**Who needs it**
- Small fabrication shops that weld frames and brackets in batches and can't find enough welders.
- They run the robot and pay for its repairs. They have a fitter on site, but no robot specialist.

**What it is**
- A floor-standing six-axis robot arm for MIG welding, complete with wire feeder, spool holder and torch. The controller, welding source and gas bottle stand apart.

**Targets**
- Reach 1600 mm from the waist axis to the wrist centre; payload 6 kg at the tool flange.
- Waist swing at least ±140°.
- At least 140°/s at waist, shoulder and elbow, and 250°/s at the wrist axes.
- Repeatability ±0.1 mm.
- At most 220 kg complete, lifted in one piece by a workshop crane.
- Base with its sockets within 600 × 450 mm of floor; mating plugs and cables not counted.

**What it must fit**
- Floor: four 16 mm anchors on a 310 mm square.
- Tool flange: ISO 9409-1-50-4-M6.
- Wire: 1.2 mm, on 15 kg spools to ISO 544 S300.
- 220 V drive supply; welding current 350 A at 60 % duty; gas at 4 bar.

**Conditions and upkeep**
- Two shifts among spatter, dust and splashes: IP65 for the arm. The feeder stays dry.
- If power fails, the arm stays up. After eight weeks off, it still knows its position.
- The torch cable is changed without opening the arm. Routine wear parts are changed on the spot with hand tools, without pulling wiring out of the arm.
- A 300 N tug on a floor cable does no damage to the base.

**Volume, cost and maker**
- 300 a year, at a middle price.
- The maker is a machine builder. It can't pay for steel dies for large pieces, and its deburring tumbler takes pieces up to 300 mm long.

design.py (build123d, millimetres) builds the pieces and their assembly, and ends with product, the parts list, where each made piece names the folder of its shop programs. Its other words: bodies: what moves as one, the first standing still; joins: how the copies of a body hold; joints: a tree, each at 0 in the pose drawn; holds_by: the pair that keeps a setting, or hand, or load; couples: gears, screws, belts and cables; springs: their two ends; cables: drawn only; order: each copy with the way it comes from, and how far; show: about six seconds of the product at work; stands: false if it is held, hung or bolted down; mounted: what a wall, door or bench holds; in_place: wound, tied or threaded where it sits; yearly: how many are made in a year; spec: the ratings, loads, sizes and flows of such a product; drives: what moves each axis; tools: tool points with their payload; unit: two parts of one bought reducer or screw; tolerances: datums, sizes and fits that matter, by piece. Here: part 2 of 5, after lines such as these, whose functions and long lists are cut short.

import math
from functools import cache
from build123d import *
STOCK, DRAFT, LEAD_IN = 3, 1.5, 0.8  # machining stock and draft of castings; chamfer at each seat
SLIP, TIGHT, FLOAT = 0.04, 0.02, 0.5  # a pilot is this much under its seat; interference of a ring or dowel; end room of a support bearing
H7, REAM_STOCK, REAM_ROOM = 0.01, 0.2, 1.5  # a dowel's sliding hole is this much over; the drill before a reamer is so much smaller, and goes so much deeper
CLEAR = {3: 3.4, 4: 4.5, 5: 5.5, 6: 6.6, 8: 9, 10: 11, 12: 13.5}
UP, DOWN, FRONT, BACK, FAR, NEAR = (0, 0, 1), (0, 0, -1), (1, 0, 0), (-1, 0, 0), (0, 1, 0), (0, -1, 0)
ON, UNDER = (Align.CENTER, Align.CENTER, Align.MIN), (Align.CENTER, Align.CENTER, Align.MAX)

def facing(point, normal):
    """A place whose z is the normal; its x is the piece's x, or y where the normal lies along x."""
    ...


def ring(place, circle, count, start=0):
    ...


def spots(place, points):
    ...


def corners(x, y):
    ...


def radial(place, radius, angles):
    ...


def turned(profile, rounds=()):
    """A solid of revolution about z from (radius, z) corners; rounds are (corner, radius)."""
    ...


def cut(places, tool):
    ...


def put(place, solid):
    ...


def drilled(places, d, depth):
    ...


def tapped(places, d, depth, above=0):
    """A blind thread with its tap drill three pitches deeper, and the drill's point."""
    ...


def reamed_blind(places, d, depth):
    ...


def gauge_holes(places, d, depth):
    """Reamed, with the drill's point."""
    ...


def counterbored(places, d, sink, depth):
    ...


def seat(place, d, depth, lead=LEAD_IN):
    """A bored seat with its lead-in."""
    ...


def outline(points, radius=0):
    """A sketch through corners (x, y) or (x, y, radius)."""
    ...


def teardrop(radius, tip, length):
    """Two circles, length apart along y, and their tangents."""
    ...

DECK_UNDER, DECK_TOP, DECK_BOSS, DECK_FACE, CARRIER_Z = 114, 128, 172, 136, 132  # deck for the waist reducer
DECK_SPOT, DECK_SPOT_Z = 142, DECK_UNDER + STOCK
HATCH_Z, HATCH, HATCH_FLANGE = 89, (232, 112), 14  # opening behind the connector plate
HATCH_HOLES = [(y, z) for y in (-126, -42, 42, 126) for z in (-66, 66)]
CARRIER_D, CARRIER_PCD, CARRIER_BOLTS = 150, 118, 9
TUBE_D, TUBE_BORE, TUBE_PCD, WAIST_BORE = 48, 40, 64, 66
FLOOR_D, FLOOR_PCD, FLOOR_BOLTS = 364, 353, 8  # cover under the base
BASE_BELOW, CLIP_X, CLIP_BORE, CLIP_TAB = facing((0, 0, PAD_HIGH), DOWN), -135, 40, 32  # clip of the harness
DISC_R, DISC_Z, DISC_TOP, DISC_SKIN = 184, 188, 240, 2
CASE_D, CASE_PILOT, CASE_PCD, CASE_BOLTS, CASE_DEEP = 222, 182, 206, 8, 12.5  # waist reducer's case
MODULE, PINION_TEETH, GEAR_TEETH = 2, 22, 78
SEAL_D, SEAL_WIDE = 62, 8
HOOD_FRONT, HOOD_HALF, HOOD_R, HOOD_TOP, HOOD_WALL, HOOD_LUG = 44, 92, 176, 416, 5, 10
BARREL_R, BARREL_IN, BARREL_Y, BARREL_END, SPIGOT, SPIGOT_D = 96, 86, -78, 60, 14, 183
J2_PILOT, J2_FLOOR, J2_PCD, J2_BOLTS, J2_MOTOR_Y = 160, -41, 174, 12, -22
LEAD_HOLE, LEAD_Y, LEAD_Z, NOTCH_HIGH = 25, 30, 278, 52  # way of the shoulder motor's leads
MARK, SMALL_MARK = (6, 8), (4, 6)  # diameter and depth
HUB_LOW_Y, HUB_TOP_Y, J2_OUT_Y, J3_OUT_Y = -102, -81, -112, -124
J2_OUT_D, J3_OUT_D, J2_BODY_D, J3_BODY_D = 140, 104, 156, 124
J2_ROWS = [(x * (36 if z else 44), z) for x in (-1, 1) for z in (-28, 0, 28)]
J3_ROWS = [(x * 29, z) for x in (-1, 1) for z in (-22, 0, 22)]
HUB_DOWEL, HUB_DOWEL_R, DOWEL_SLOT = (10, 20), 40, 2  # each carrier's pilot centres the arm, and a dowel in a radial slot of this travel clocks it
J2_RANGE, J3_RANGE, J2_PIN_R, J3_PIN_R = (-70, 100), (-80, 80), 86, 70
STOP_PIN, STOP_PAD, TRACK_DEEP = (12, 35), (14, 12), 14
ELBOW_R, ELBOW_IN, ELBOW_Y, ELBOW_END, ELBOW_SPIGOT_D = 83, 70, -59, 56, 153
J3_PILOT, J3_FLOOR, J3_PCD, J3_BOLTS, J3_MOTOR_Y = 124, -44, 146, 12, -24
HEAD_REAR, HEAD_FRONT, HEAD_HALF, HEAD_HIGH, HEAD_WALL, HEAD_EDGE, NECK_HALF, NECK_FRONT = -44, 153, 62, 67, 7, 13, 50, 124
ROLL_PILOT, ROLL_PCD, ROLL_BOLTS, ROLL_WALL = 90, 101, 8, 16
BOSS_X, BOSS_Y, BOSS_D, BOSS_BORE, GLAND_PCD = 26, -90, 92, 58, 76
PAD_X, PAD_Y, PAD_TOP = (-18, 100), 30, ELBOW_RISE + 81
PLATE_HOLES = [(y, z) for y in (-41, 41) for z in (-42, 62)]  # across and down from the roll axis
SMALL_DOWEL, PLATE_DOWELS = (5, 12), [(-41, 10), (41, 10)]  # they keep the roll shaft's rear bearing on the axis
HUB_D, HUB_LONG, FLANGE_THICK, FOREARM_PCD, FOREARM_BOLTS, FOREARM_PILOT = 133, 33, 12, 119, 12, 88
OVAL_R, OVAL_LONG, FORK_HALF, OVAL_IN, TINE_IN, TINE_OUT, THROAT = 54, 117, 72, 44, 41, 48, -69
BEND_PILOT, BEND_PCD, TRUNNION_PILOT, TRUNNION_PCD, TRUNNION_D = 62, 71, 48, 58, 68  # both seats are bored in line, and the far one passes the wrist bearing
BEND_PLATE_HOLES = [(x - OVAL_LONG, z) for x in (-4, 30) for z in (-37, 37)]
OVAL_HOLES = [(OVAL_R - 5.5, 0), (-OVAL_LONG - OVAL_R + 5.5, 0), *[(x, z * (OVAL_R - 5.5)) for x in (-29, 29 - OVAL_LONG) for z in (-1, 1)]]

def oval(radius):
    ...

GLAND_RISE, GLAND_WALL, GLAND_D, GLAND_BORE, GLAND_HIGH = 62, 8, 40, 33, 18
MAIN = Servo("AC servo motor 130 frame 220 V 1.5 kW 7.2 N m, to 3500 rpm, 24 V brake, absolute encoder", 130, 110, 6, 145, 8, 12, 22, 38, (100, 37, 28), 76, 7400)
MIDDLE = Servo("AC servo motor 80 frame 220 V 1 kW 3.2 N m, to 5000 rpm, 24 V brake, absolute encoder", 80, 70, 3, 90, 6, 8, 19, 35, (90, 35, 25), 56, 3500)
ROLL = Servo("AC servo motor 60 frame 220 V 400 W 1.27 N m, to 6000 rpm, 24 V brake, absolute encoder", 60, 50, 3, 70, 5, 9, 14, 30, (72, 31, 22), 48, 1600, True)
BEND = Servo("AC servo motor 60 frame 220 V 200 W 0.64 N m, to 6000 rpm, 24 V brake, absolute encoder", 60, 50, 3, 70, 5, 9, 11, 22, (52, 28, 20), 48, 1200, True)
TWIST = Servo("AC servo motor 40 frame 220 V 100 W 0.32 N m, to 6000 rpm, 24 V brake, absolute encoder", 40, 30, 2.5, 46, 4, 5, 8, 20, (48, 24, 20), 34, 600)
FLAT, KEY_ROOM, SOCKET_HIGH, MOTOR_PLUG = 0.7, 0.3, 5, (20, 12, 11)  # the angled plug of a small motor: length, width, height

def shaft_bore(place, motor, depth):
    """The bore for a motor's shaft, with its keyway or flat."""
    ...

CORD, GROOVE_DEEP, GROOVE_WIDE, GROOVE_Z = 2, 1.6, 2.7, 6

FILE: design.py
def sealed_pilot(d, length):
    """Corners of a pilot below z = 0, from its end upward, with its O-ring groove."""
    r, low, high = d / 2 - SLIP / 2, -GROOVE_Z - GROOVE_WIDE / 2, -GROOVE_Z + GROOVE_WIDE / 2
    return [(r - 1, -length), (r, 1 - length), (r, low), (d / 2 - GROOVE_DEEP, low), (d / 2 - GROOVE_DEEP, high), (r, high), (r, 0)]


def make_o_ring(pilot):
    with BuildPart() as part:
        Torus(pilot / 2 - GROOVE_DEEP + CORD / 2, CORD / 2)
    return part.part


class Cycloidal:
    """Housing face at z = 0, output toward +z."""

    def __init__(self, name, flange, thick, pilot, pilot_long, pcd, count, bolt, body, out, out_z, rows, row_bolt, motor, motor_z, pin_x, grams):
        self.name, self.flange, self.thick, self.pilot, self.pilot_long, self.pcd, self.count, self.bolt = name, flange, thick, pilot, pilot_long, pcd, count, bolt
        self.body, self.out, self.out_z, self.rows, self.row_bolt, self.motor, self.motor_z, self.grams = body, out, out_z, rows, row_bolt, motor, motor_z, grams
        self.input_d, self.input_top, self.pin_x = motor.shaft + 13, motor_z + motor.shaft_long + 18, pin_x


J2_GEAR = Cycloidal("cycloidal reducer 190 mm, 121:1, 600 N m, with main bearings and seal", 190, 22, J2_PILOT, 33, J2_PCD, J2_BOLTS, 8, J2_BODY_D, J2_OUT_D, BARREL_Y - J2_OUT_Y, J2_ROWS, 12, MAIN, BARREL_Y - J2_MOTOR_Y, -J2_PIN_R, 9300)
J3_GEAR = Cycloidal("cycloidal reducer 160 mm, 121:1, 245 N m, with main bearings and seal", 160, 20, J3_PILOT, 12, J3_PCD, J3_BOLTS, 6, J3_BODY_D, J3_OUT_D, ELBOW_Y - J3_OUT_Y, J3_ROWS, 10, MIDDLE, ELBOW_Y - J3_MOTOR_Y, J3_PIN_R, 5400)
MAIN_RATIO, WAIST_RATIO = 121, 32.54


@cache
def make_reducer_case(gear):
    r, top = gear.out / 2 + 0.05, gear.out_z - 6
    with BuildPart() as part:
        add(turned([(r, -gear.pilot_long), *sealed_pilot(gear.pilot, gear.pilot_long), (gear.flange / 2, 0), (gear.flange / 2, gear.thick), (gear.body / 2, gear.thick), (gear.body / 2, top),
                    (r, top), (r, 14), (r - 6, 14), (r - 6, -2), (r, -2)]))
        counterbored(ring(Pos(0, 0, gear.thick), gear.pcd, gear.count, 15), gear.bolt, gear.bolt + 0.5, gear.thick)
        drilled([Pos(gear.pin_x, 0, gear.thick)], STOP_PIN[0] - TIGHT, gear.thick)
    return part.part


@cache
def make_reducer_carrier(gear):
    r, bore, top = gear.out / 2 - SLIP / 2, gear.input_d / 2 + 1.5, gear.out_z  # grease passes between its bore and the input gear
    with BuildPart() as part:
        add(turned([(bore, 2 - gear.pilot_long), (r, 2 - gear.pilot_long), (r, -2.05), (r - 6, -2.05), (r - 6, 14.05), (r, 14.05), (r, top - 0.8), (r - 0.8, top), (bore, top)]))
        drilled(spots(Pos(0, 0, top), gear.rows), gear.row_bolt, 19)
        drilled([Pos(0, HUB_DOWEL_R, top)], HUB_DOWEL[0] - TIGHT, HUB_DOWEL[1] / 2)
    return part.part


@cache
def make_input_gear(gear):
    low = gear.motor_z + gear.motor.shaft_long - 28
    with BuildPart() as part:
        with Locations((0, 0, low)):
            Cylinder(gear.input_d / 2, gear.input_top - low, align=ON)
        shaft_bore(facing((0, 0, low), DOWN), gear.motor, 28)
        drilled([Pos(0, 0, gear.input_top)], CLEAR[6], 18)
    return part.part


# The hollow waist reducer hangs under the turret: z = 0 is the turret's underside, and +z points down.
WAIST_LONG, WAIST_FLANGE = DISC_Z - CARRIER_Z, 22
SLEEVE_Z, SLEEVE_D, GEAR_PILOT, GEAR_PCD = -15, 96, 62, 80


def make_waist_case():
    r = CARRIER_D / 2 + 0.05
    with BuildPart() as part:
        add(turned([(r, -12), *sealed_pilot(CASE_PILOT, 12), (CASE_D / 2, 0), (CASE_D / 2, WAIST_FLANGE), (CASE_PILOT / 2, WAIST_FLANGE), (CASE_PILOT / 2, WAIST_LONG - 8),
                    (r, WAIST_LONG - 8), (r, 28), (r - 6, 28), (r - 6, 6), (r, 6)]))
        drilled(ring(Pos(0, 0, WAIST_FLANGE), CASE_PCD, CASE_BOLTS, 22.5), CLEAR[8], WAIST_FLANGE)
    return part.part


def make_waist_carrier():
    r, bore = CARRIER_D / 2 - SLIP / 2, WAIST_BORE / 2
    with BuildPart() as part:
        add(turned([(bore, -4.9), (r, -4.9), (r, 5.95), (r - 6, 5.95), (r - 6, 28.05), (r, 28.05), (r, WAIST_LONG - 0.8), (r - 0.8, WAIST_LONG), (bore, WAIST_LONG),
                    (bore, 20.05), (bore + 6, 20.05), (bore + 6, 7.95), (bore, 7.95)]))
        drilled(ring(Pos(0, 0, WAIST_LONG), CARRIER_PCD, CARRIER_BOLTS), 10, 19)
    return part.part


def make_waist_sleeve():
    bore, pilot, r = TUBE_D / 2 + 2, GEAR_PILOT / 2 - SLIP / 2, WAIST_BORE / 2 - 0.05
    with BuildPart() as part:
        add(turned([(bore, SLEEVE_Z - 5), (pilot, SLEEVE_Z - 5), (pilot, SLEEVE_Z), (SLEEVE_D / 2, SLEEVE_Z), (SLEEVE_D / 2, -5), (r, -5), (r, 8), (r + 6, 8), (r + 6, 20), (r, 20), (r, 38), (bore, 38)]))
        drilled(ring(Pos(0, 0, -5), GEAR_PCD, 6), 5, 10)
    return part.part


# ---------------------------------------------------------------- waist gears, cable tube, floor cover and cable fittings
BACKLASH, GEAR_WIDE, GEAR_WEB, PINION_WIDE, PINION_HUB, PINION_LONG = 0.12, 14, 8, 16, 38, 30
GEAR_PROFILE = [(GEAR_PILOT / 2 + 0.6, 0), (MODULE * (GEAR_TEETH / 2 + 1), 0), (MODULE * (GEAR_TEETH / 2 + 1), GEAR_WIDE), (66, GEAR_WIDE), (60, GEAR_WEB), (GEAR_PILOT / 2, GEAR_WEB), (GEAR_PILOT / 2, 0.6)]
PINION_PROFILE = [(MAIN.shaft / 2 + 0.6, 0), (PINION_HUB / 2 - 0.6, 0), (PINION_HUB / 2, 0.6), (PINION_HUB / 2, PINION_LONG - PINION_WIDE), (MODULE * (PINION_TEETH / 2 + 1), PINION_LONG - PINION_WIDE),
                  (MODULE * (PINION_TEETH / 2 + 1), PINION_LONG), (MAIN.shaft / 2 + 0.01, PINION_LONG), (MAIN.shaft / 2 + 0.01, 0.6)]
PINION_SCREW = facing((PINION_HUB / 2, 0, 7), FRONT)
TUBE_FLANGE, TUBE_LONG = 5, DISC_TOP + 4 - DECK_SPOT_Z
TUBE_PROFILE = [(TUBE_BORE / 2 + 1.5, -TUBE_FLANGE), (TUBE_PCD / 2 + 6, -TUBE_FLANGE), (TUBE_PCD / 2 + 6, 0), (TUBE_D / 2 - SLIP / 2, 0), (TUBE_D / 2 - SLIP / 2, TUBE_LONG - 2), (TUBE_D / 2 - 1, TUBE_LONG),
                (TUBE_BORE / 2 + 1, TUBE_LONG), (TUBE_BORE / 2, TUBE_LONG - 1), (TUBE_BORE / 2, 1.5 - TUBE_FLANGE)]


def involute_teeth(teeth):
    """A spur gear's outline, 20 degrees, with a tooth on +x."""
    pitch, angle = MODULE * teeth / 2, math.radians(20)
    base, root, tip = pitch * math.cos(angle), pitch - 1.25 * MODULE, pitch + MODULE

    def half(r):
        a = math.acos(min(base / r, 1))
        return (math.pi * MODULE / 2 - BACKLASH) / (2 * pitch) + math.tan(angle) - angle - math.tan(a) + a

    def at(r, a):
        return r * math.cos(a), r * math.sin(a)

    radii, step, edges = [root + (tip - root) * k / 5 for k in range(6)], 2 * math.pi / teeth, []
    for k in range(teeth):
        rise, fall = [at(r, k * step - half(r)) for r in radii], [at(r, k * step + half(r)) for r in radii[::-1]]
        edges += [Edge.make_spline([Vector(p) for p in rise]), Edge.make_line(rise[-1], fall[0]), Edge.make_spline([Vector(p) for p in fall]), Edge.make_line(fall[-1], at(root, (k + 1) * step - half(root)))]
    return Face(Wire(edges))


@cache
def make_centre_gear():
    with BuildPart() as part:
        extrude(involute_teeth(GEAR_TEETH), GEAR_WIDE, dir=UP)
        cut([Pos()], turned([(0, 0), GEAR_PROFILE[0], *GEAR_PROFILE[:2:-1], (0, GEAR_WIDE)]))
        drilled(ring(Pos(0, 0, GEAR_WEB), GEAR_PCD, 6), CLEAR[5], GEAR_WEB)
    return part.part


@cache
def make_waist_pinion():
    with BuildPart() as part:
        extrude(Pos(0, 0, PINION_LONG) * involute_teeth(PINION_TEETH), PINION_WIDE, dir=DOWN)
        add(turned([(0, 0), *PINION_PROFILE[1:4], (0, PINION_LONG - PINION_WIDE)]))
        seat(facing((0, 0, 0), DOWN), MAIN.shaft + 0.02, PINION_LONG, 0.6)
        shaft_bore(Pos(0, 0, PINION_LONG), MAIN, PINION_LONG)
        drilled([PINION_SCREW], 5, 8)
    return part.part


def make_cable_tube():
    with BuildPart() as part:
        add(turned(TUBE_PROFILE))
        cut([Pos(0, 0, GROOVE_Z - GROOVE_WIDE / 2)], make_ring(TUBE_D - 2 * GROOVE_DEEP, TUBE_D + 2, GROOVE_WIDE))
        drilled(ring(Pos(), TUBE_PCD, 4, 45), CLEAR[4], TUBE_FLANGE)
    return part.part


def make_lip_seal():
    out, lip = SEAL_D / 2, TUBE_D / 2 - SLIP / 2
    return turned([(out, 0), (out, SEAL_WIDE), (lip + 1, SEAL_WIDE), (lip - 0.2, 2.5), (lip + 2.5, 1.5), (lip + 2.5, SEAL_WIDE - 2), (out - 2, SEAL_WIDE - 2), (out - 2, 0)])


def make_floor_cover():
    with BuildPart() as part:
        Cylinder(FLOOR_D / 2, SHEET, align=ON)
        drilled(ring(Pos(0, 0, SHEET), FLOOR_PCD, FLOOR_BOLTS, 22.5), CLEAR[4], SHEET)
    return part.part


CLIP_THICK, SHOULDER_LEADS = 2, [(-5, -2, 8), (5, 1, 6)]  # y and z from the middle of their way, diameter


def make_harness_clip():
    """About its screw; the loop lies toward +y."""
    with BuildPart() as part:
        with BuildSketch(Plane.YZ):
            with Locations((CLIP_TAB / 2 - 4, CLIP_THICK / 2)):
                Rectangle(CLIP_TAB + 8, CLIP_THICK)
            with Locations((CLIP_TAB, CLIP_BORE / 2 + CLIP_THICK + 0.5)):
                Circle(CLIP_BORE / 2 + CLIP_THICK)
                Circle(CLIP_BORE / 2, mode=Mode.SUBTRACT)
        extrude(amount=7.5, both=True)
        drilled([Pos(0, 0, CLIP_THICK)], CLEAR[5], CLIP_THICK)
    return part.part


def lead_holes():
    for y, z, d in SHOULDER_LEADS:
        drilled([facing((20, y, z), FRONT)], d, 40)


def make_hood_grommet():
    with BuildPart() as part:
        with Locations((0, 0, DISC_TOP - LEAD_Z)):
            Box(HOOD_WALL + 2, LEAD_HOLE, NOTCH_HIGH, align=ON)
            with GridLocations(HOOD_WALL + 3.4, 0, 2, 1):
                Box(2, LEAD_HOLE + 6, NOTCH_HIGH + 3, align=ON)
        lead_holes()
    return part.part


def make_turret_grommet():
    r = LEAD_HOLE / 2
    with BuildPart() as part:
        put(facing((0, 0, 0), FRONT), turned([(0, -2), (r + 3, -2), (r + 3, 0), (r, 0), (r, 11.3), (r + 0.8, 11.3), (r - 0.5, 14), (0, 14)]))
        lead_holes()
    return part.part


# ---------------------------------------------------------------- strain-wave units: housing face at z = 0
WAVE_RATIO, TWIST_RATIO = 50, 80
ROLL_UNIT, BEND_UNIT, TWIST_UNIT = (f"strain wave reducer size {size}, {ratio}:1, with crossed roller bearing and seals" for size, ratio in (("25 hollow", WAVE_RATIO), (17, WAVE_RATIO), (14, TWIST_RATIO)))
ROLL_OUT_D, ROLL_OUT_Z, ROLL_OUT_PCD, ROLL_SHAFT_D, ROLL_SHAFT_END, ROLL_SET_Z = 80, 23, 62, 25, -8, -23
SHAFT_FLAT, SHAFT_FLAT_LONG = 1, 20  # each end of the roll shaft drives through a D bore
BEND_OUT_D, BEND_OUT_Y, BEND_OUT_PCD, BEND_DOWEL, BEND_DOWEL_PCD = 50, -31, 27, (4, 10), 31
BEND_INPUT_D, BEND_INPUT_END, BEND_KEY, BEND_KEY_R = 10, 18.5, 3, 6.2
TWIST_PCD, TWIST_PILOT, TWIST_OUT_D, TWIST_OUT_Z, TWIST_OUT_PCD = 65, 48, 38, 27, 23


def drilled_ring(profile, place, circle, count, d, depth, start=0):
    with BuildPart() as part:
        add(turned(profile))
        drilled(ring(place, circle, count, start), d, depth)
    return part.part


def make_roll_spline():
    r, out = ROLL_PILOT / 2 - SLIP / 2, ROLL_OUT_D / 2 + 0.05
    return drilled_ring([(18.05, -16), (r - 1, -16), (r, -15), (r, 0), (55, 0), (55, 8), (45, 8), (45, 19), (out, 19), (out, 8.95), (31.05, 8.95), (31.05, -13), (18.05, -13)], Pos(0, 0, 8), ROLL_PCD, ROLL_BOLTS, CLEAR[4], 8, 22.5)


def make_roll_flexspline():
    r = ROLL_OUT_D / 2 - SLIP / 2
    return drilled_ring([(30, -12), (31, -12), (31, 9), (r, 9), (r, ROLL_OUT_Z - 0.5), (r - 0.5, ROLL_OUT_Z), (11, ROLL_OUT_Z), (11, 7), (30, 7)], Pos(0, 0, ROLL_OUT_Z), ROLL_OUT_PCD, 8, 5, 12)


def d_flat(z, long):
    """Fills a bore for the roll shaft up to its flat."""
    with Locations((ROLL_SHAFT_D / 2 - SHAFT_FLAT + 0.02, 0, z)):
        Box(2, 12, long, align=(Align.MIN, Align.CENTER, Align.MIN))


def make_roll_wave_generator():
    """Its sleeve reaches into the output's seal, and keeps the grease out of the hollow shaft."""
    with BuildPart() as part:
        add(turned([(ROLL_SHAFT_D / 2, -30), (18, -30), (18, -12.9), (29.95, -12.9), (29.95, -2), (10.95, -2), (10.95, 12), (10, 12), (10, ROLL_SHAFT_END), (ROLL_SHAFT_D / 2, ROLL_SHAFT_END)]))
        d_flat(ROLL_SHAFT_END - SHAFT_FLAT_LONG + 0.5, SHAFT_FLAT_LONG - 0.5)
        drilled(radial(Pos(0, 0, ROLL_SET_Z), 18, [0]), 4, 7)
    return part.part


def make_bend_spline():
    r, out = BEND_PILOT / 2 - SLIP / 2, BEND_OUT_D / 2 + 0.05
    return drilled_ring([(out, -9), (r - 0.6, -9), (r, -8.4), (r, 0), (40, 0), (40, 6), (28, 6), (28, 8.5), (5.05, 8.5), (5.05, 6), (22.05, 6), (22.05, -4.95), (out, -4.95)], Pos(0, 0, 6), BEND_PCD, 8, CLEAR[3], 6, 22.5)


def make_bend_flexspline():
    r, face = BEND_OUT_D / 2 - SLIP / 2, -TINE_OUT - BEND_OUT_Y
    with BuildPart() as part:
        add(turned([(0, face), (r - 0.5, face), (r, face + 0.5), (r, -5), (22, -5), (22, 5.5), (21.2, 5.5), (21.2, -5), (0, -5)]))
        drilled(ring(facing((0, 0, face), DOWN), BEND_OUT_PCD, 6), 5, 10)
        drilled(ring(facing((0, 0, face), DOWN), BEND_DOWEL_PCD, 1, -90), BEND_DOWEL[0] + H7, BEND_DOWEL[1] / 2 + 1)
    return part.part


def make_bend_wave_generator():
    r, end = BEND_INPUT_D / 2, BEND_INPUT_END
    with BuildPart() as part:
        add(turned([(0, -1), (21.15, -1), (21.15, 5.9), (r, 5.9), (r, end - 0.5), (r - 0.5, end), (0, end)]))
        with BuildSketch(Plane.YZ.offset(r - 1)):
            with Locations((0, end - 5)):
                SlotOverall(8, BEND_KEY, rotation=90)
        extrude(amount=BEND_KEY_R - r + 1)
        drilled([Pos(0, 0, end)], 4, 9)
    return part.part


def make_twist_spline():
    r, out = TWIST_PILOT / 2 - SLIP / 2, TWIST_OUT_D / 2 + 0.05
    return drilled_ring([(18.05, -3), (r - 0.5, -3), (r, -2.5), (r, 0), (36.5, 0), (36.5, 8), (28.5, 8), (28.5, 24.5), (out, 24.5), (out, 22.05), (22.05, 22.05), (22.05, 13.95), (18.05, 13.95)], Pos(0, 0, 8), TWIST_PCD, 6, CLEAR[4], 8, 30)


def make_twist_flexspline():
    r = TWIST_OUT_D / 2 - SLIP / 2
    return drilled_ring([(17.3, -2), (18, -2), (18, 14), (22, 14), (22, 22), (r, 22), (r, TWIST_OUT_Z - 0.5), (r - 0.5, TWIST_OUT_Z), (4, TWIST_OUT_Z), (4, 15), (17.3, 15)], Pos(0, 0, TWIST_OUT_Z), TWIST_OUT_PCD, 6, 4, 9)


def make_twist_wave_generator():
    with BuildPart() as part:
        add(turned([(0, -5), (7, -5), (7, -2), (17.25, -2), (17.25, 5), (7, 5), (7, 8), (0, 8)]))
        shaft_bore(facing((0, 0, -5), DOWN), TWIST, 10)
        drilled([Pos(0, 0, 8)], CLEAR[3], 3)
    return part.part


# ---------------------------------------------------------------- toothed belts, 3 mm pitch, 9 wide
# Only the motor's pulley has flanges: the belt is laid round it, the motor is slid in, and the large pulley goes into the slack loop.
BELT_PITCH, BELT_WIDE, BELT_THICK, PULLEY_LONG, PULLEY_HUB, PULLEY_FLANGE, TAKE_UP = 3, 9, 1.3, 12, 5.5, 2.2, 2  # each motor slides by the take-up both ways
ROLL_PULLEYS, BEND_PULLEYS, ROLL_BELT_SPAN = (44, 28), (38, 24), 50.4  # belts 210 and 327 long


def pulley_radius(teeth):
    return teeth * BELT_PITCH / (2 * math.pi) - 0.38


def toothed(teeth, z, long):
    with BuildSketch(Plane.XY.offset(z)) as gaps:
        with PolarLocations(pulley_radius(teeth) - 0.3, teeth):
            Circle(0.9)
    extrude(gaps.sketch, long, mode=Mode.SUBTRACT)


def make_motor_pulley(teeth, motor):
    """Keyed; the set screw in its hub bears on the key."""
    r, rim = pulley_radius(teeth), pulley_radius(teeth) + PULLEY_FLANGE
    with BuildPart() as part:
        add(turned([(0, -PULLEY_HUB), (r, -PULLEY_HUB), (r, 0), (rim, 0), (rim, 1), (r, 1), (r, PULLEY_LONG - 1), (rim, PULLEY_LONG - 1), (rim, PULLEY_LONG), (0, PULLEY_LONG)]))
        toothed(teeth, 1, PULLEY_LONG - 2)
        shaft_bore(Pos(0, 0, PULLEY_LONG), motor, PULLEY_LONG + PULLEY_HUB)
        drilled(radial(Pos(0, 0, -PULLEY_HUB / 2), r, [0]), 3, r - motor.shaft / 2)
    return part.part


def make_roll_shaft_pulley():
    r, bore, end = pulley_radius(ROLL_PULLEYS[0]), ROLL_SHAFT_D / 2, SHAFT_OUT - ROLL_PULLEY_Z
    with BuildPart() as part:
        add(turned([(bore, 0), (r, 0), (r, PULLEY_LONG), (SHAFT_HUB_R, PULLEY_LONG), (SHAFT_HUB_R, end), (bore, end)]))
        toothed(ROLL_PULLEYS[0], 0, PULLEY_LONG)
        d_flat(0, end)
        drilled([SHAFT_HUB_SCREW], 4, 8)
    return part.part


def make_bend_input_pulley():
    """Keyed; a screw draws its web onto the shaft's end."""
    with BuildPart() as part:
        Cylinder(pulley_radius(BEND_PULLEYS[0]), PULLEY_LONG, align=ON)
        toothed(BEND_PULLEYS[0], 0, PULLEY_LONG)
        with BuildSketch():
            Circle(BEND_INPUT_D / 2 + 0.01)
            Rectangle(BEND_KEY_R + KEY_ROOM, BEND_KEY, align=(Align.MIN, Align.CENTER))
        extrude(amount=BEND_INPUT_END - BEND_PULLEY_Z, mode=Mode.SUBTRACT)
        drilled([Pos(0, 0, PULLEY_LONG)], CLEAR[4], PULLEY_LONG)
    return part.part


def make_belt(pulleys, span):
    """Round the large pulley at the origin and the small one on +y."""
    large, small = map(pulley_radius, pulleys)
    with BuildPart() as part:
        extrude(teardrop(large + BELT_THICK, small + BELT_THICK, span), BELT_WIDE / 2, both=True)
        extrude(teardrop(large, small, span), BELT_WIDE, both=True, mode=Mode.SUBTRACT)
    return part.part


def make_ring(bore, outside, wide):
    return turned([(bore / 2, 0), (outside / 2, 0), (outside / 2, wide), (bore / 2, wide)])


# ---------------------------------------------------------------- roll axis; behind REAR_FACE, y runs down from the axis
PLATE_THICK, PLATE_HALF, PLATE_UP, PLATE_DOWN, ROLL_BEARING = 10, 49, 62, 86, (25, 37, 7)
BELT_COVER_DEEP, BELT_COVER_WALL, BELT_COVER_SEAT = 47, 3, 4
BELT_COVER_HOLES = [(x, y) for x in (-41, 41) for y in (-24, 40)]
PLUG_WINDOW, PLUG_Y, PLUG_EARS, PLUG_FLANGE, PLUG_HIGH, PLUG_DEEP = (53, 12), -40, [(-31, 0), (31, 0)], 2, 14, 16  # the wrist's flat plug
SHAFT_OUT, ROLL_PULLEY_Z, SHAFT_HUB_R = 29, 11, 18.5  # from the housing's rear face
SHAFT_HUB_SCREW = facing((SHAFT_HUB_R, 0, (PULLEY_LONG + SHAFT_OUT - ROLL_PULLEY_Z) / 2), FRONT)
SHAFT_SHOULDER = HEAD_FRONT + ROLL_SHAFT_END - HEAD_REAR
ROLL_SHAFT_LONG, ROLL_JOURNAL, ROLL_SLIDE = SHAFT_SHOULDER + SHAFT_OUT, ROLL_SHAFT_D + 0.01, ROLL_SHAFT_D - SLIP  # k5 for the ball bearing 6805, whose outer ring slides in the plate
ROLL_SHAFT_PROFILE = [(10, 0), (12, 0), (ROLL_SLIDE / 2, 0.5), (ROLL_SLIDE / 2, 22), (14, 22), (14, SHAFT_SHOULDER), (ROLL_JOURNAL / 2, SHAFT_SHOULDER), (ROLL_JOURNAL / 2, SHAFT_SHOULDER + ROLL_BEARING[2]),
                      (ROLL_SLIDE / 2, SHAFT_SHOULDER + ROLL_BEARING[2] + 1), (ROLL_SLIDE / 2, ROLL_SHAFT_LONG - 0.5), (12, ROLL_SHAFT_LONG), (10, ROLL_SHAFT_LONG)]
SHAFT_FLATS = (0, ROLL_SHAFT_LONG - SHAFT_FLAT_LONG)
GUARD_D, GUARD_WALL, GUARD_LONG, GUARD_OPEN, GUARD_EAR, GUARD_HOLES = 43, 2, 178, (84, 107), 5, [(-27, -20), (27, -20)]  # open toward the motor: over this angle, for this length
BRIDGE_HIGH, BRIDGE_THICK, BRIDGE_LEG, BRIDGE_HOLES = 24, 4, 9.5, [(-29, -2), (29, -2)]
GUIDE_D, GUIDE_WALL, GUIDE_END = 18, 1.5, HUB_LONG - 1
GUIDE_BORE, GUIDE_LONG = GUIDE_D - 2 * GUIDE_WALL, GUIDE_END + HEAD_FRONT - HEAD_REAR + PLATE_THICK + BRIDGE_HIGH
HUB_PROFILE = [(55.7, 2), (HUB_D / 2 - 0.8, 2), (HUB_D / 2, 2.8), (HUB_D / 2, HUB_LONG), (FOREARM_PILOT / 2 - SLIP / 2, HUB_LONG), (FOREARM_PILOT / 2 - SLIP / 2, HUB_LONG + 4.2), (FOREARM_PILOT / 2 - 0.8, HUB_LONG + 5),
               (38, HUB_LONG + 5), (38, HUB_LONG), (GUIDE_BORE / 2 + LEAD_IN, HUB_LONG), (GUIDE_BORE / 2 + LEAD_IN, GUIDE_END), (GUIDE_D / 2 + 0.06, GUIDE_END), (GUIDE_D / 2 + 0.06, ROLL_OUT_Z + 0.5), (GUIDE_D / 2 + 0.6, ROLL_OUT_Z),
               (ROLL_OUT_D / 2, ROLL_OUT_Z), (ROLL_OUT_D / 2, ROLL_OUT_Z - 2), (ROLL_OUT_D / 2 + 0.5, ROLL_OUT_Z - 2.5), (55.7, ROLL_OUT_Z - 2.5)]
HUB_MARK = facing((HUB_D / 2, 0, 16), FRONT)
ROLL_MOTOR = facing((0, ROLL_BELT_SPAN, 0), UP)


def plate_outline(inset=0):
    return outline([(x * (PLATE_HALF - inset), y) for x, y in ((-1, inset - PLATE_UP), (1, inset - PLATE_UP), (1, PLATE_DOWN - inset), (-1, PLATE_DOWN - inset))], 14 - inset)


def make_roll_plate():
    top = Pos(0, 0, PLATE_THICK)
    with BuildPart() as part:
        extrude(plate_outline(), PLATE_THICK)
        seat(facing((0, 0, 0), DOWN), ROLL_BEARING[1] + H7, ROLL_BEARING[2] + FLOAT, 0.5)
        drilled([top], ROLL_BEARING[1] - 4, PLATE_THICK)
        with BuildSketch():  # slots let the motor move to tension the belt
            with Locations(ROLL_MOTOR):
                SlotCenterToCenter(2 * TAKE_UP, ROLL.pilot + 0.4, rotation=90)
            with Locations(*ring(ROLL_MOTOR, ROLL.pcd, 4, 45)):
                SlotCenterToCenter(2 * TAKE_UP, CLEAR[5], rotation=90)
            with Locations((0, PLUG_Y)):
                RectangleRounded(*PLUG_WINDOW, 3.5)
        extrude(amount=PLATE_THICK, mode=Mode.SUBTRACT)
        drilled(spots(top * Pos(0, PLUG_Y), PLUG_EARS), 3, PLATE_THICK)
        drilled(spots(top, PLATE_DOWELS), SMALL_DOWEL[0] + H7, PLATE_THICK)
        counterbored(spots(top, PLATE_HOLES), 5, 5.5, PLATE_THICK)
        drilled(spots(top, BELT_COVER_HOLES + GUARD_HOLES + BRIDGE_HOLES), 4, PLATE_THICK)
    return part.part


def make_wrist_plug():
    """The panel half, on the plate's outer face."""
    with BuildPart() as part:
        with BuildSketch():
            RectangleRounded(2 * PLUG_EARS[1][0] + 8, PLUG_WINDOW[1] + 2, 4)
        extrude(amount=PLUG_FLANGE)
        with BuildSketch():
            RectangleRounded(PLUG_WINDOW[0] - 1, PLUG_WINDOW[1] - 1, 3)
        extrude(amount=-PLUG_DEEP)
        drilled(spots(Pos(0, 0, PLUG_FLANGE), PLUG_EARS), CLEAR[3], PLUG_FLANGE)
    return part.part


def make_wrist_lead_plug():
    """The mating half; its crimped contacts are pushed in once the leads are through the guide tube."""
    with BuildPart() as part:
        with BuildSketch(Plane.XY.offset(PLUG_FLANGE)):
            RectangleRounded(PLUG_WINDOW[0] - 1, PLUG_WINDOW[1] - 1, 3)
        extrude(amount=PLUG_HIGH - PLUG_FLANGE)
        with Locations((0, -PLUG_WINDOW[1] / 2, PLUG_FLANGE)):
            Box(8, 3, 10, align=ON)
    return part.part


def make_shaft_guard():
    """Keeps the leads in the housing off the fast roll shaft; it hangs on the plate's inner face."""
    with BuildPart() as part:
        with BuildSketch():
            for x, y in GUARD_HOLES:
                add(Rot(0, 0, math.degrees(math.atan2(-x, y))) * teardrop(14, 5, math.hypot(x, y)))
        extrude(amount=-GUARD_EAR)
        Cylinder(GUARD_D / 2, GUARD_LONG, align=UNDER)
        seat(facing((0, 0, -GUARD_LONG), DOWN), GUARD_D - 2 * GUARD_WALL, GUARD_LONG)
        side = GUARD_D * math.tan(math.radians(GUARD_OPEN[0] / 2))  # the opening's edges are radial, and keep the whole wall
        extrude(outline([(0, 0), (side, GUARD_D), (-side, GUARD_D)]), GUARD_OPEN[1], dir=DOWN, mode=Mode.SUBTRACT)
        drilled(spots(Pos(), GUARD_HOLES), CLEAR[4], GUARD_EAR)
    return part.part


def make_tail_bridge():
    """Stands on the plate, over the pulley, and carries the guide tube's rear end."""
    under = BRIDGE_HIGH - BRIDGE_THICK
    with BuildPart() as part:
        with BuildSketch(Plane.XY.offset(under)):
            for x, y in BRIDGE_HOLES:
                add(Rot(0, 0, math.degrees(math.atan2(-x, y))) * teardrop(GUIDE_D / 2 + 5, BRIDGE_LEG / 2, math.hypot(x, y)))
        extrude(amount=BRIDGE_THICK)
        with Locations(*BRIDGE_HOLES):
            Cylinder(BRIDGE_LEG / 2, under, align=ON)
        seat(facing((0, 0, under), DOWN), GUIDE_D + 0.5, BRIDGE_THICK)
        drilled(spots(Pos(0, 0, BRIDGE_HIGH), BRIDGE_HOLES), CLEAR[4], BRIDGE_HIGH)
    return part.part


def belt_cover_shape(inset):
    with BuildPart() as part:
        extrude(plate_outline(inset), BELT_COVER_DEEP - inset, taper=1)
        fillet(part.edges().group_by(Axis.Z)[-1], 12 - inset)
    return part.part


def belt_cover_room():
    with BuildPart() as part:
        add(belt_cover_shape(BELT_COVER_WALL))
        with Locations(*BELT_COVER_HOLES):
            Cone(6.3, 7.1, BELT_COVER_DEEP, align=ON, mode=Mode.SUBTRACT)
    return part.part


def make_belt_cover():
    with BuildPart() as part:
        add(belt_cover_shape(0))
        add(belt_cover_room(), mode=Mode.SUBTRACT)
        cut(spots(Pos(), BELT_COVER_HOLES), turned([(0, 0), (CLEAR[4] / 2, 0), (CLEAR[4] / 2, BELT_COVER_SEAT), (3.9, BELT_COVER_SEAT), (4.5, BELT_COVER_DEEP), (0, BELT_COVER_DEEP)]))
    return part.part


def make_roll_shaft():
    with BuildPart() as part:
        add(turned(ROLL_SHAFT_PROFILE))
        with Locations(*[(ROLL_SHAFT_D / 2 - SHAFT_FLAT, 0, z) for z in SHAFT_FLATS]):
            Box(2, 20, SHAFT_FLAT_LONG, align=(Align.MIN, Align.CENTER, Align.MIN), mode=Mode.SUBTRACT)
    return part.part


GUIDE_PROFILE = [(GUIDE_BORE / 2 + LEAD_IN, 0), (GUIDE_BORE / 2, LEAD_IN), (GUIDE_BORE / 2, GUIDE_LONG - LEAD_IN), (GUIDE_BORE / 2 + LEAD_IN, GUIDE_LONG), (GUIDE_D / 2, GUIDE_LONG), (GUIDE_D / 2, 0)]


def make_guide_tube():
    """Keeps the wrist's leads off the fast roll shaft; it is bonded against a shoulder in the hub, and turns in the tail bridge."""
    return turned(GUIDE_PROFILE)

def make_roll_hub():
    face = Pos(0, 0, HUB_LONG)
    with BuildPart() as part:
        add(turned(HUB_PROFILE))
        drilled(ring(face, ROLL_OUT_PCD, 8), CLEAR[5], HUB_LONG - ROLL_OUT_Z)
        tapped(ring(face, FOREARM_PCD, FOREARM_BOLTS, 15), 5, 10)
        reamed_blind(ring(face, FOREARM_PCD, 1), SMALL_DOWEL[0] - TIGHT, SMALL_DOWEL[1] / 2)
        gauge_holes([HUB_MARK], *SMALL_MARK)
    return part.part


# ---------------------------------------------------------------- plugs and fittings
HOSE_FLANGE_PROFILE = [(GLAND_D / 2 + 0.25, 0), (BOSS_D / 2 - 2, 0), (BOSS_D / 2 - 2, GLAND_WALL - 1), (BOSS_D / 2 - 3, GLAND_WALL), (GLAND_D / 2 + 0.25, GLAND_WALL)]
SHEET = 1.5


def make_hose_flange():
    with BuildPart() as part:
        add(turned(HOSE_FLANGE_PROFILE))
        counterbored(ring(Pos(0, 0, GLAND_WALL), GLAND_PCD, 4), 4, 3, GLAND_WALL)
    return part.part


def make_fitting(thread, long, body, high, bore=0):
    """A panel fitting: its body stands on z = 0, its thread points to -z."""
    return turned([(bore / 2, -long), (thread / 2, -long), (thread / 2, 0), (body / 2, 0), (body / 2, high - 2), (body / 2 - 2, high), (bore / 2, high)])


def make_lock_nut(thread, flats, high):
    with BuildPart() as part:
        with BuildSketch():
            RegularPolygon(flats / 2, 6, major_radius=False)
            Circle(thread / 2, mode=Mode.SUBTRACT)
        extrude(amount=high)
    return part.part


# ---------------------------------------------------------------- connector plate and battery board; y runs down
HATCH_PLATE, HATCH_THICK, GASKET, SQUEEZED = (268, 152), 5, 1, 0.8
PLUG_AT, PLUG_PITCH = [(-48, -27), (-70, 30)], (130, 83)  # power is size 24B and signal size 10B, so that they can't be swapped
PLUG_HOLES, EARTH_AT, DRAIN_AT = [corners(pitch / 2, 16) for pitch in PLUG_PITCH], (52, 40), (22, 38)
EARTH_LONG = 16  # the earth screw takes three lugs under its lock nut
EAR_END, EAR_TOP, WELD_AT, FEED_AT, GAS_AT = 198, -44, (172, -18), (172, 22), (172, 56)  # the welding lines pass an ear beside the box, and stay outside the robot
BOARD, BOARD_AT, BOARD_HOLES, BOARD_RISE, BOARD_PLUG = (80, 64), (62, -20), corners(35.5, 27.5), 14, -29
CELLS, HOLDER_PEGS = [(-17, 11), (-17, -11)], [(2.75, 6), (49.25, -6)]  # holders for cells of size AA
STANDOFFS = [(BOARD_AT[0] + x, BOARD_AT[1] + y) for x, y in BOARD_HOLES]


def plug_screws(face):
    return [p for at, holes in zip(PLUG_AT, PLUG_HOLES) for p in spots(face * Pos(*at), holes)]


def make_connector_plate():
    top = Pos(0, 0, HATCH_THICK)
    with BuildPart() as part:
        with BuildSketch():
            x, y = HATCH_PLATE[0] / 2, HATCH_PLATE[1] / 2
            add(outline([(-x, -y), (x, -y), (x, EAR_TOP), (EAR_END, EAR_TOP), (EAR_END, y), (-x, y)], 8))
            for at, pitch in zip(PLUG_AT, PLUG_PITCH):
                with Locations(at):
                    RectangleRounded(pitch - 17, 35, 2, mode=Mode.SUBTRACT)
        extrude(amount=HATCH_THICK)
        drilled(spots(top, HATCH_HOLES), CLEAR[5], HATCH_THICK)
        drilled(plug_screws(top), 4, HATCH_THICK)
        drilled([top * Pos(*EARTH_AT)], 6, HATCH_THICK)
        drilled(spots(top, STANDOFFS), 4.2, HATCH_THICK)
        drilled(spots(top, [WELD_AT, FEED_AT]), 24.4, HATCH_THICK)
        drilled(spots(top, [GAS_AT, DRAIN_AT]), 12.4, HATCH_THICK)
    return part.part


def make_connector_gasket():
    with BuildPart() as part:
        with BuildSketch():
            RectangleRounded(*HATCH_PLATE, 8)
            RectangleRounded(*HATCH, 12, mode=Mode.SUBTRACT)
        extrude(amount=GASKET)
        drilled(spots(Pos(0, 0, GASKET), HATCH_HOLES), CLEAR[5], GASKET)
    return part.part


def make_base_plug(k):
    """Bulkhead housing with its insert and locking lever."""
    pitch = PLUG_PITCH[k]
    with BuildPart() as part:
        with BuildSketch():
            RectangleRounded(pitch + 10, 43, 4)
        extrude(amount=4)
        with BuildSketch():
            RectangleRounded(pitch - 10, 43, 5)
        extrude(amount=29)
        with BuildSketch(Plane.XY.offset(29)):
            RectangleRounded(pitch - 17, 36, 3)
        extrude(amount=-12, mode=Mode.SUBTRACT)
        Box(pitch - 21, 33, 16, align=UNDER)
        with Locations((0, 23, 20)):
            Box(pitch - 33, 4, 10)
        drilled(spots(Pos(0, 0, 4), PLUG_HOLES[k]), CLEAR[4], 4)
    return part.part


def make_battery_board():
    with BuildPart() as part:
        with BuildSketch():
            Rectangle(*BOARD)
            with Locations(*BOARD_HOLES):
                Circle(1.6, mode=Mode.SUBTRACT)
            with Locations(*CELLS), Locations(*HOLDER_PEGS):
                Circle(1.3, mode=Mode.SUBTRACT)
        extrude(amount=1.6)
    return part.part


# ---------------------------------------------------------------- wrist, about the wrist centre
OVAL_THICK, OVAL_SINK, OVAL_EDGE, BEND_PLATE_THICK, BEND_PULLEY_Z = 6, 3.5, 1, 3, 9
BODY_SIDE, BODY_EDGE, BODY_TOP, BODY_LOW, BODY_ROOM, BODY_ROOM_R, CAP_THICK = 76, 9, 46, -84, 44, 7.5, 4
BODY_BORE, BODY_FLOOR_Y, WRIST_BEARING, NECK_PILOT = 40, -26, (35, 47, 7), 57  # inside of the wrist body
BULGE_R, BULGE_HIGH, BULGE_BLEND = 42, 22, 10  # the body swells round the twist motor's flange; the swell ends clear of the cast tines
CAP_HOLES, BODY_MARK = corners(30, 30), facing((BODY_SIDE / 2, 24, 0), FRONT)
LEAD_SEAT, LEAD_SEAT_Y, LEAD_TUBE_D, LEAD_TUBE_BORE, LEAD_TUBE_LONG = 42, 25.5, 26.5, 23, 29.5  # the twist motor's leads turn with the wrist in a tube through the trunnion
LEAD_TUBE_PROFILE = [(LEAD_TUBE_BORE / 2 + 4, 0), (LEAD_SEAT / 2 - 0.5, 0), (LEAD_SEAT / 2 + 0.04, 0.5), (LEAD_SEAT / 2 + 0.04, 4), (LEAD_TUBE_D / 2, 4), (LEAD_TUBE_D / 2, LEAD_TUBE_LONG),
                     (LEAD_TUBE_BORE / 2 + 1, LEAD_TUBE_LONG), (LEAD_TUBE_BORE / 2, LEAD_TUBE_LONG - 1), (LEAD_TUBE_BORE / 2, 4)]
BODY_NEAR, BODY_FAR, BODY_BELOW = facing((0, -BODY_SIDE / 2, 0), NEAR), facing((0, BODY_SIDE / 2, 0), FAR), facing((0, 0, BODY_LOW), DOWN)
TRUNNION_FLANGE, TRUNNION_BORE, TRUNNION_JOURNAL = 5, 28, WRIST_BEARING[0] - TIGHT  # g6: the inner ring of the ball bearing 6807 slides, its outer ring is pressed
TRUNNION_PROFILE = [(TRUNNION_BORE / 2 + 0.5, -18), (17, -18), (TRUNNION_JOURNAL / 2, -17.5), (TRUNNION_JOURNAL / 2, FLOAT - 11), (19, FLOAT - 11), (19, -7), (TRUNNION_PILOT / 2 - 0.5, -7), (TRUNNION_PILOT / 2 - SLIP / 2, -6.5),
                    (TRUNNION_PILOT / 2 - SLIP / 2, 0), (TRUNNION_D / 2, 0), (TRUNNION_D / 2, TRUNNION_FLANGE), (TRUNNION_BORE / 2 + 0.5, TRUNNION_FLANGE), (TRUNNION_BORE / 2, TRUNNION_FLANGE - 0.5), (TRUNNION_BORE / 2, -17.5)]
NECK_LONG = 12
NECK_PROFILE = [(TWIST.pilot / 2 + 0.5, -3), (NECK_PILOT / 2 - 0.5, -3), (NECK_PILOT / 2 - SLIP / 2, -2.5), (NECK_PILOT / 2 - SLIP / 2, 0), (37, 0), (37, NECK_LONG), (TWIST_PILOT / 2 + 0.5, NECK_LONG), (TWIST_PILOT / 2, NECK_LONG - 0.5),
                (TWIST_PILOT / 2, NECK_LONG - 3.5), (TWIST.pilot / 2, NECK_LONG - 3.5), (TWIST.pilot / 2, -2.5)]
TOOL_D, TOOL_PCD, TOOL_RECESS, TOOL_THICK, TOOL_WEB, DOWEL = 63, 50, 31.5, 15, 4.5, 6  # ISO 9409-1-50-4-M6; 6.5 of the recess is free above the screw heads
NECK_MARK, TOOL_MARK = facing((-37, 0, NECK_LONG / 2), BACK), facing((-TOOL_D / 2, 0, TOOL_THICK / 2), BACK)
TOOL_PROFILE = [(TWIST_OUT_D / 2 + 0.4, -1.5), (TOOL_D / 2, -1.5), (TOOL_D / 2, TOOL_THICK - 0.6), (TOOL_D / 2 - 0.6, TOOL_THICK), (TOOL_RECESS / 2 + 0.5, TOOL_THICK), (TOOL_RECESS / 2, TOOL_THICK - 0.5), (TOOL_RECESS / 2, TOOL_WEB),
                (0, TOOL_WEB), (0, 0), (TWIST_OUT_D / 2, 0), (TWIST_OUT_D / 2, -1.1)]  # the web shuts the twist reducer's grease in


def make_oval_cover():
    with BuildPart() as part:
        extrude(oval(OVAL_R), OVAL_THICK)
        chamfer(part.edges().group_by(Axis.Z)[-1], OVAL_EDGE)
        counterbored(spots(Pos(0, 0, OVAL_THICK), OVAL_HOLES), 4, OVAL_SINK, OVAL_THICK)
    return part.part


def make_oval_gasket():
    with BuildPart() as part:
        extrude(oval(OVAL_R) - oval(OVAL_IN - 0.5), GASKET)
        drilled(spots(Pos(0, 0, GASKET), OVAL_HOLES), CLEAR[4], GASKET)
    return part.part


def make_bend_plate():
    with BuildPart() as part:
        with BuildSketch() as plan:
            add(Pos(TAKE_UP + 0.5, 0) * oval(OVAL_IN - 1.5))
            with Locations((39 - OVAL_LONG, 0)):
                Rectangle(200, 100, align=(Align.MIN, Align.CENTER), mode=Mode.SUBTRACT)
            fillet(plan.vertices().group_by(Axis.X)[-1], 3)
            with Locations(*BEND_PLATE_HOLES):  # slots to tension the belt
                SlotCenterToCenter(2 * TAKE_UP, CLEAR[4], mode=Mode.SUBTRACT)
        extrude(amount=BEND_PLATE_THICK)
        motor = Pos(-OVAL_LONG, 0, BEND_PLATE_THICK)
        drilled([motor], BEND.pilot + 0.3, BEND_PLATE_THICK)
        drilled(ring(motor, BEND.pcd, 4, 45), CLEAR[5], BEND_PLATE_THICK)
    return part.part


def make_trunnion():
    return drilled_ring(TRUNNION_PROFILE, Pos(0, 0, TRUNNION_FLANGE), TRUNNION_PCD, 4, CLEAR[4], TRUNNION_FLANGE, 45)


def make_lead_tube():
    return turned(LEAD_TUBE_PROFILE)


def bulged_section():
    with BuildSketch() as sketch:
        Circle(BULGE_R)
        Rectangle(BODY_SIDE - 2 * BODY_EDGE, 2 * BULGE_R, mode=Mode.INTERSECT)
        RectangleRounded(BODY_SIDE, BODY_SIDE, BODY_EDGE)
        fillet([v for v in sketch.vertices() if abs(math.hypot(v.X, v.Y) - BULGE_R) < 0.01 and abs(abs(v.Y) - BODY_SIDE / 2) < 0.01], BULGE_BLEND)
    return sketch.sketch


@cache
def make_wrist_body():
    with BuildPart() as part:
        with BuildSketch(Plane.XY.offset(BODY_LOW)):
            RectangleRounded(BODY_SIDE, BODY_SIDE, BODY_EDGE)
        extrude(amount=BODY_TOP - BODY_LOW)
        extrude(Pos(0, 0, BODY_LOW) * bulged_section(), BULGE_HIGH, dir=UP)
        with BuildSketch(Plane.XY.offset(BODY_LOW)):
            RectangleRounded(BODY_ROOM, BODY_ROOM, BODY_ROOM_R)
        extrude(amount=BODY_TOP - BODY_LOW, mode=Mode.SUBTRACT)
        seat(BODY_NEAR, BEND_OUT_D, BODY_SIDE / 2 + BEND_OUT_Y, 0.5)
        seat(BODY_FAR, WRIST_BEARING[1] - TIGHT, WRIST_BEARING[2] + 1, 0.5)
        drilled([BODY_FAR], LEAD_SEAT, BODY_SIDE / 2 - LEAD_SEAT_Y)
        drilled([BODY_FAR], BODY_BORE, BODY_SIDE / 2 - BODY_FLOOR_Y)
        drilled(ring(BODY_NEAR, BEND_OUT_PCD, 6), CLEAR[5], 14)
        drilled(ring(BODY_NEAR, BEND_DOWEL_PCD, 1, 90), BEND_DOWEL[0] - TIGHT, 14)
        seat(BODY_BELOW, NECK_PILOT, 3.5, 0.5)
        tapped(ring(BODY_BELOW, TWIST_PCD, 6, 30), 4, 12)
        tapped(spots(Pos(0, 0, BODY_TOP), CAP_HOLES), 3, 8)
        gauge_holes([BODY_MARK], *SMALL_MARK)
    return part.part


def make_wrist_cap():
    with BuildPart() as part:
        with BuildSketch():
            RectangleRounded(BODY_SIDE, BODY_SIDE, BODY_EDGE)
        extrude(amount=CAP_THICK)
        drilled(spots(Pos(0, 0, CAP_THICK), CAP_HOLES), CLEAR[3], CAP_THICK)
    return part.part


def make_twist_flange():
    with BuildPart() as part:
        add(turned(NECK_PROFILE))
        drilled(ring(Pos(0, 0, NECK_LONG), TWIST_PCD, 6, 30), CLEAR[4], NECK_LONG)
        tapped(ring(facing((0, 0, -3), DOWN), TWIST.pcd, 4, 45), 4, 7.5)
        gauge_holes([NECK_MARK], *SMALL_MARK)
    return part.part


def make_tool_flange():
    face = Pos(0, 0, TOOL_THICK)
    with BuildPart() as part:
        add(turned(TOOL_PROFILE))
        drilled(ring(Pos(0, 0, TOOL_WEB), TWIST_OUT_PCD, 6), CLEAR[4], TOOL_WEB)
        drilled(ring(face, TOOL_PCD, 4, 45), 6, TOOL_THICK + 1.5)
        drilled(ring(face, TOOL_PCD, 1), DOWEL + H7, TOOL_THICK + 1.5)
        gauge_holes([TOOL_MARK], *SMALL_MARK)
    return part.part


# ---------------------------------------------------------------- torch holder and torch: z = 0 is the bracket's top
ADAPTER_LONG, ADAPTER_PILOT, ADAPTER_SPIGOT, TOOL_DOWEL = 20, 20, 5, (DOWEL, 35)  # one dowel clocks flange, adapter and bracket
ADAPTER_PROFILE = [(0, -ADAPTER_SPIGOT), (TOOL_RECESS / 2 - 0.5, -ADAPTER_SPIGOT), (TOOL_RECESS / 2 - SLIP / 2, 0.5 - ADAPTER_SPIGOT), (TOOL_RECESS / 2 - SLIP / 2, 0), (TOOL_D / 2 - 0.5, 0), (TOOL_D / 2, 0.5), (TOOL_D / 2, ADAPTER_LONG - 0.5), (TOOL_D / 2 - 0.5, ADAPTER_LONG),
                   (ADAPTER_PILOT / 2 - SLIP / 2, ADAPTER_LONG), (ADAPTER_PILOT / 2 - SLIP / 2, ADAPTER_LONG + 2.5), (ADAPTER_PILOT / 2 - 0.5, ADAPTER_LONG + 3), (0, ADAPTER_LONG + 3)]
BRACKET_WIDE, BRACKET_THICK, BRACKET_REAR, BRACKET_FRONT, LEG_THICK, LEG_LONG = 50, 17, -36, 104, 21, 130
BRACKET_SIDE = [(BRACKET_REAR, 0, 0), (BRACKET_REAR, -BRACKET_THICK, 0), (BRACKET_FRONT - LEG_THICK, -BRACKET_THICK, 14), (BRACKET_FRONT - LEG_THICK, -LEG_LONG, 0), (BRACKET_FRONT, -LEG_LONG, 0), (BRACKET_FRONT, 0, 12)]
TORCH_X, CLAMP_Z, CLAMP_HIGH, CLAMP_GAP, CLAMP_CAP, SHANK_D = 128, -121, 40, 0.5, 21, 30
SADDLE_HOLES, CLAMP_HOLES = [(-18, 0), (18, 0)], corners(20, 14)
SADDLE_PINS, TORCH_KEY, TORCH_KEY_IN = [(0, 0), (0, 14)], (5, 20), 3  # two pins place the saddle, and the lower one goes on into the shank and keys the torch
TORCH_NECK_D, NECK_BEND, NECK_R, NECK_DROP, NECK_RUN, NOZZLE_LONG = 18, 42, 80, 22, 34, 84
TORCH_BODY_LONG = 127
NECK_END = Pos(-NECK_R, 0, -CLAMP_HIGH / 2 - TORCH_BODY_LONG - NECK_DROP) * Rot(0, NECK_BEND, 0) * Pos(NECK_R, 0, -NECK_RUN)


def make_torch_adapter():
    with BuildPart() as part:
        add(turned(ADAPTER_PROFILE))
        drilled(ring(Pos(0, 0, ADAPTER_LONG), TOOL_PCD, 4, 45), CLEAR[6], ADAPTER_LONG)
        drilled(ring(Pos(0, 0, ADAPTER_LONG), TOOL_PCD, 1), DOWEL - TIGHT, ADAPTER_LONG)
    return part.part


def make_torch_bracket():
    with BuildPart() as part:
        extrude(Plane.XZ * outline(BRACKET_SIDE), BRACKET_WIDE / 2, both=True)
        seat(Pos(), ADAPTER_PILOT, 4, 0.5)
        drilled(ring(Pos(), TOOL_PCD, 4, 45), CLEAR[6], BRACKET_THICK)
        drilled(ring(Pos(), TOOL_PCD, 1), DOWEL + H7, BRACKET_THICK)
        drilled(spots(facing((BRACKET_FRONT, 0, CLAMP_Z), FRONT), SADDLE_PINS), SMALL_DOWEL[0] - TIGHT, LEG_THICK)
        drilled(spots(facing((BRACKET_FRONT, 0, CLAMP_Z), FRONT), SADDLE_HOLES), CLEAR[6], LEG_THICK)
    return part.part


def clamp_half(thick):
    """About the torch's axis, toward +x."""
    with BuildPart() as part:
        with BuildSketch():
            with Locations((CLAMP_GAP, 0)):
                Rectangle(thick - CLAMP_GAP, BRACKET_WIDE, align=(Align.MIN, Align.CENTER))
            Circle(SHANK_D / 2, mode=Mode.SUBTRACT)
        extrude(amount=CLAMP_HIGH / 2, both=True)
    return part.part


def make_clamp_saddle():
    with BuildPart() as part:
        add(clamp_half(TORCH_X - BRACKET_FRONT))
        tapped(spots(facing((TORCH_X - BRACKET_FRONT, 0, 0), FRONT), SADDLE_HOLES), 6, 11)
        drilled(spots(facing((TORCH_X - BRACKET_FRONT, 0, 0), FRONT), SADDLE_PINS), SMALL_DOWEL[0] + H7, 12)
        tapped(spots(facing((CLAMP_GAP, 0, 0), BACK), CLAMP_HOLES), 4, 10)
    return part.part


def make_clamp_cap():
    with BuildPart() as part:
        add(clamp_half(CLAMP_CAP))
        counterbored(spots(facing((CLAMP_CAP, 0, 0), FRONT), CLAMP_HOLES), 4, 4.5, CLAMP_CAP)
    return part.part


def make_torch_body():
    """The collision sensor in its housing."""
    top = -CLAMP_HIGH / 2
    with BuildPart() as part:
        add(turned([(3, top), (30, top), (30, top - 72), (25, top - 78), (25, top - 100), (20, top - TORCH_BODY_LONG), (3, top - TORCH_BODY_LONG)], [(1, 6), (2, 5), (5, 4)]))
        with BuildSketch(Plane.XY.offset(top)):
            RegularPolygon(27, 6, major_radius=False)
        extrude(amount=-TORCH_BODY_LONG, mode=Mode.INTERSECT)
    return part.part


def make_torch_shank():
    with BuildPart() as part:
        add(turned([(3, -CLAMP_HIGH / 2), (SHANK_D / 2, -CLAMP_HIGH / 2), (SHANK_D / 2, 26), (12, 26), (12, 30), (14, 30), (14, 46), (3, 46)]))
        drilled([facing((-SHANK_D / 2, 0, 0), BACK)], TORCH_KEY[0] + H7, TORCH_KEY_IN + 1)
    return part.part


def make_torch_boot():
    return turned([(3, 46), (18, 46), (22, 54), (22, 76), (3, 76)])


def make_torch_neck():
    top = -CLAMP_HIGH / 2 - TORCH_BODY_LONG
    with BuildPart() as part:
        with BuildLine(Plane.XZ):
            drop = Line((0, top), (0, top - NECK_DROP))
            bend = JernArc(drop @ 1, drop % 1, NECK_R, -NECK_BEND)
            Line(bend @ 1, (NECK_END.position.X, NECK_END.position.Z))
        with BuildSketch(Plane.XY.offset(top)):
            Circle(TORCH_NECK_D / 2)
            Circle(3, mode=Mode.SUBTRACT)
        sweep()
    return part.part


def make_torch_diffuser():
    """Gas diffuser with the contact tip."""
    return turned([(0.7, 0), (10, 0), (10, -16), (7, -16), (7, -26), (3, -45), (3, 2 - NOZZLE_LONG), (0.7, 1 - NOZZLE_LONG)])


def make_torch_nozzle():
    return turned([(7, -16), (9, -16), (9, 20 - NOZZLE_LONG), (7.5, -NOZZLE_LONG), (6, -NOZZLE_LONG), (7.5, 20 - NOZZLE_LONG), (7.5, -26), (7, -26)])


# ---------------------------------------------------------------- wire feeder: z = 0 is the underside of its tray
FEEDER_X, DECK_THICK, SPACER_D, SPACER_HIGH = -112, 6, 20, 23
FEEDER_Z = PAD_TOP + DECK_THICK + SPACER_HIGH
FEEDER_DECK = [(-245, -64), (128, -64), (128, 64), (-245, 64)]
TRAY_LONG, TRAY_HALF, CASE_HIGH, CASE_CHAMFER, LIP, NUT_FLANGE = 244, 91.5, 218, 35, 12, 22
COVER_SHEET = 2  # roof and door are stiff enough to be tumbled
SPACERS = corners(62, 45)
WIRE_Y, WIRE_Z, PANEL_Y, PANEL_THICK, PANEL_HALF, PANEL_HIGH = -42, 102, -20, 3, 88, 196
DRIVE_HOLES, DRIVE_MOTOR_Z, DRIVE_MOTOR_D, FEED_MOTOR_HOLES = [(-38, 46), (38, 46)], 92, 62, [(-12, -20), (12, -20)]
CASE_SCREWS = [(x * (TRAY_LONG / 2 - 14), z) for x in (-1, 1) for z in (36, 160)]
FRONT_HOLES = [(WIRE_Y, WIRE_Z, 24), (68, 26, 12)]  # y, z, thread: torch socket, gas valve
REAR_HOLES = [(WIRE_Y, WIRE_Z, 12), (20, 36, 24), (60, 68, 24), (68, 26, 12)]  # wire inlet, welding socket, control plug, gas coupling
SOCKET_EAR, SOCKET_EAR_THICK, SPARE_HOLE = (-26, -21), 3, (-45, 80, 10)  # the screw that keeps the torch socket from turning, from its middle; y, z and diameter of a free hole in the rear
DOOR_KNOB = facing((0, -TRAY_HALF - COVER_SHEET, 30), NEAR)
HINGE_X, HINGE_WIDE, KNUCKLE, LEAF, LEAF_THICK, LEAF_HOLES = (-66, 66), 36, 4, 26, 2, [(-10, 19), (10, 19)]
HINGE_Y, HINGE_Z, DOOR_OPEN, DOOR_MOST = -18, CASE_HIGH + KNUCKLE, 125, 176
CASE_LEAF = Pos(0, HINGE_Y, HINGE_Z)
DOOR_LEAF = CASE_LEAF * Rot(0, 0, 180)
DOOR_SWING = CASE_LEAF * Rot(-DOOR_OPEN, 0, 0) * CASE_LEAF.inverse()
BLOCK, BLOCK_AT, BLOCK_HOLES, ROD_D, ROD_Z = (36, 36, 20), (104, 0), [(0, -12), (0, 12)], 12, 9
ROD_FLAT, ROD_BEND_R, ROD_RISE, ROD_RUN, ROD_SCREWS = 56, 40, 9.5, 350, [(-10, 0), (10, 0)]


def band(points, thick):
    """A folded sheet's section: points run along its outside and turn left; the inside radius is one thickness."""
    ways = [(Vector(b) - Vector(a)).normalized() for a, b in zip(points, points[1:])]
    lefts = [Vector(-w.Y, w.X) for w in ways]
    mitres = [(a + b) / (1 + a.dot(b)) for a, b in zip([lefts[0], *lefts], [*lefts, lefts[-1]])]
    bent = [0, *[1] * (len(points) - 2), 0]
    outside = [(*p, 2 * thick * b) for p, b in zip(points, bent)]
    inside = [(p[0] + m.X * thick, p[1] + m.Y * thick, thick * b) for p, m, b in zip(points, mitres, bent)]
    return outline(outside + inside[::-1])


def leaf_screws(leaf, height):
    return [p for x in HINGE_X for p in spots(Pos(x, 0, 0) * leaf * Pos(0, 0, height - KNUCKLE), LEAF_HOLES)]
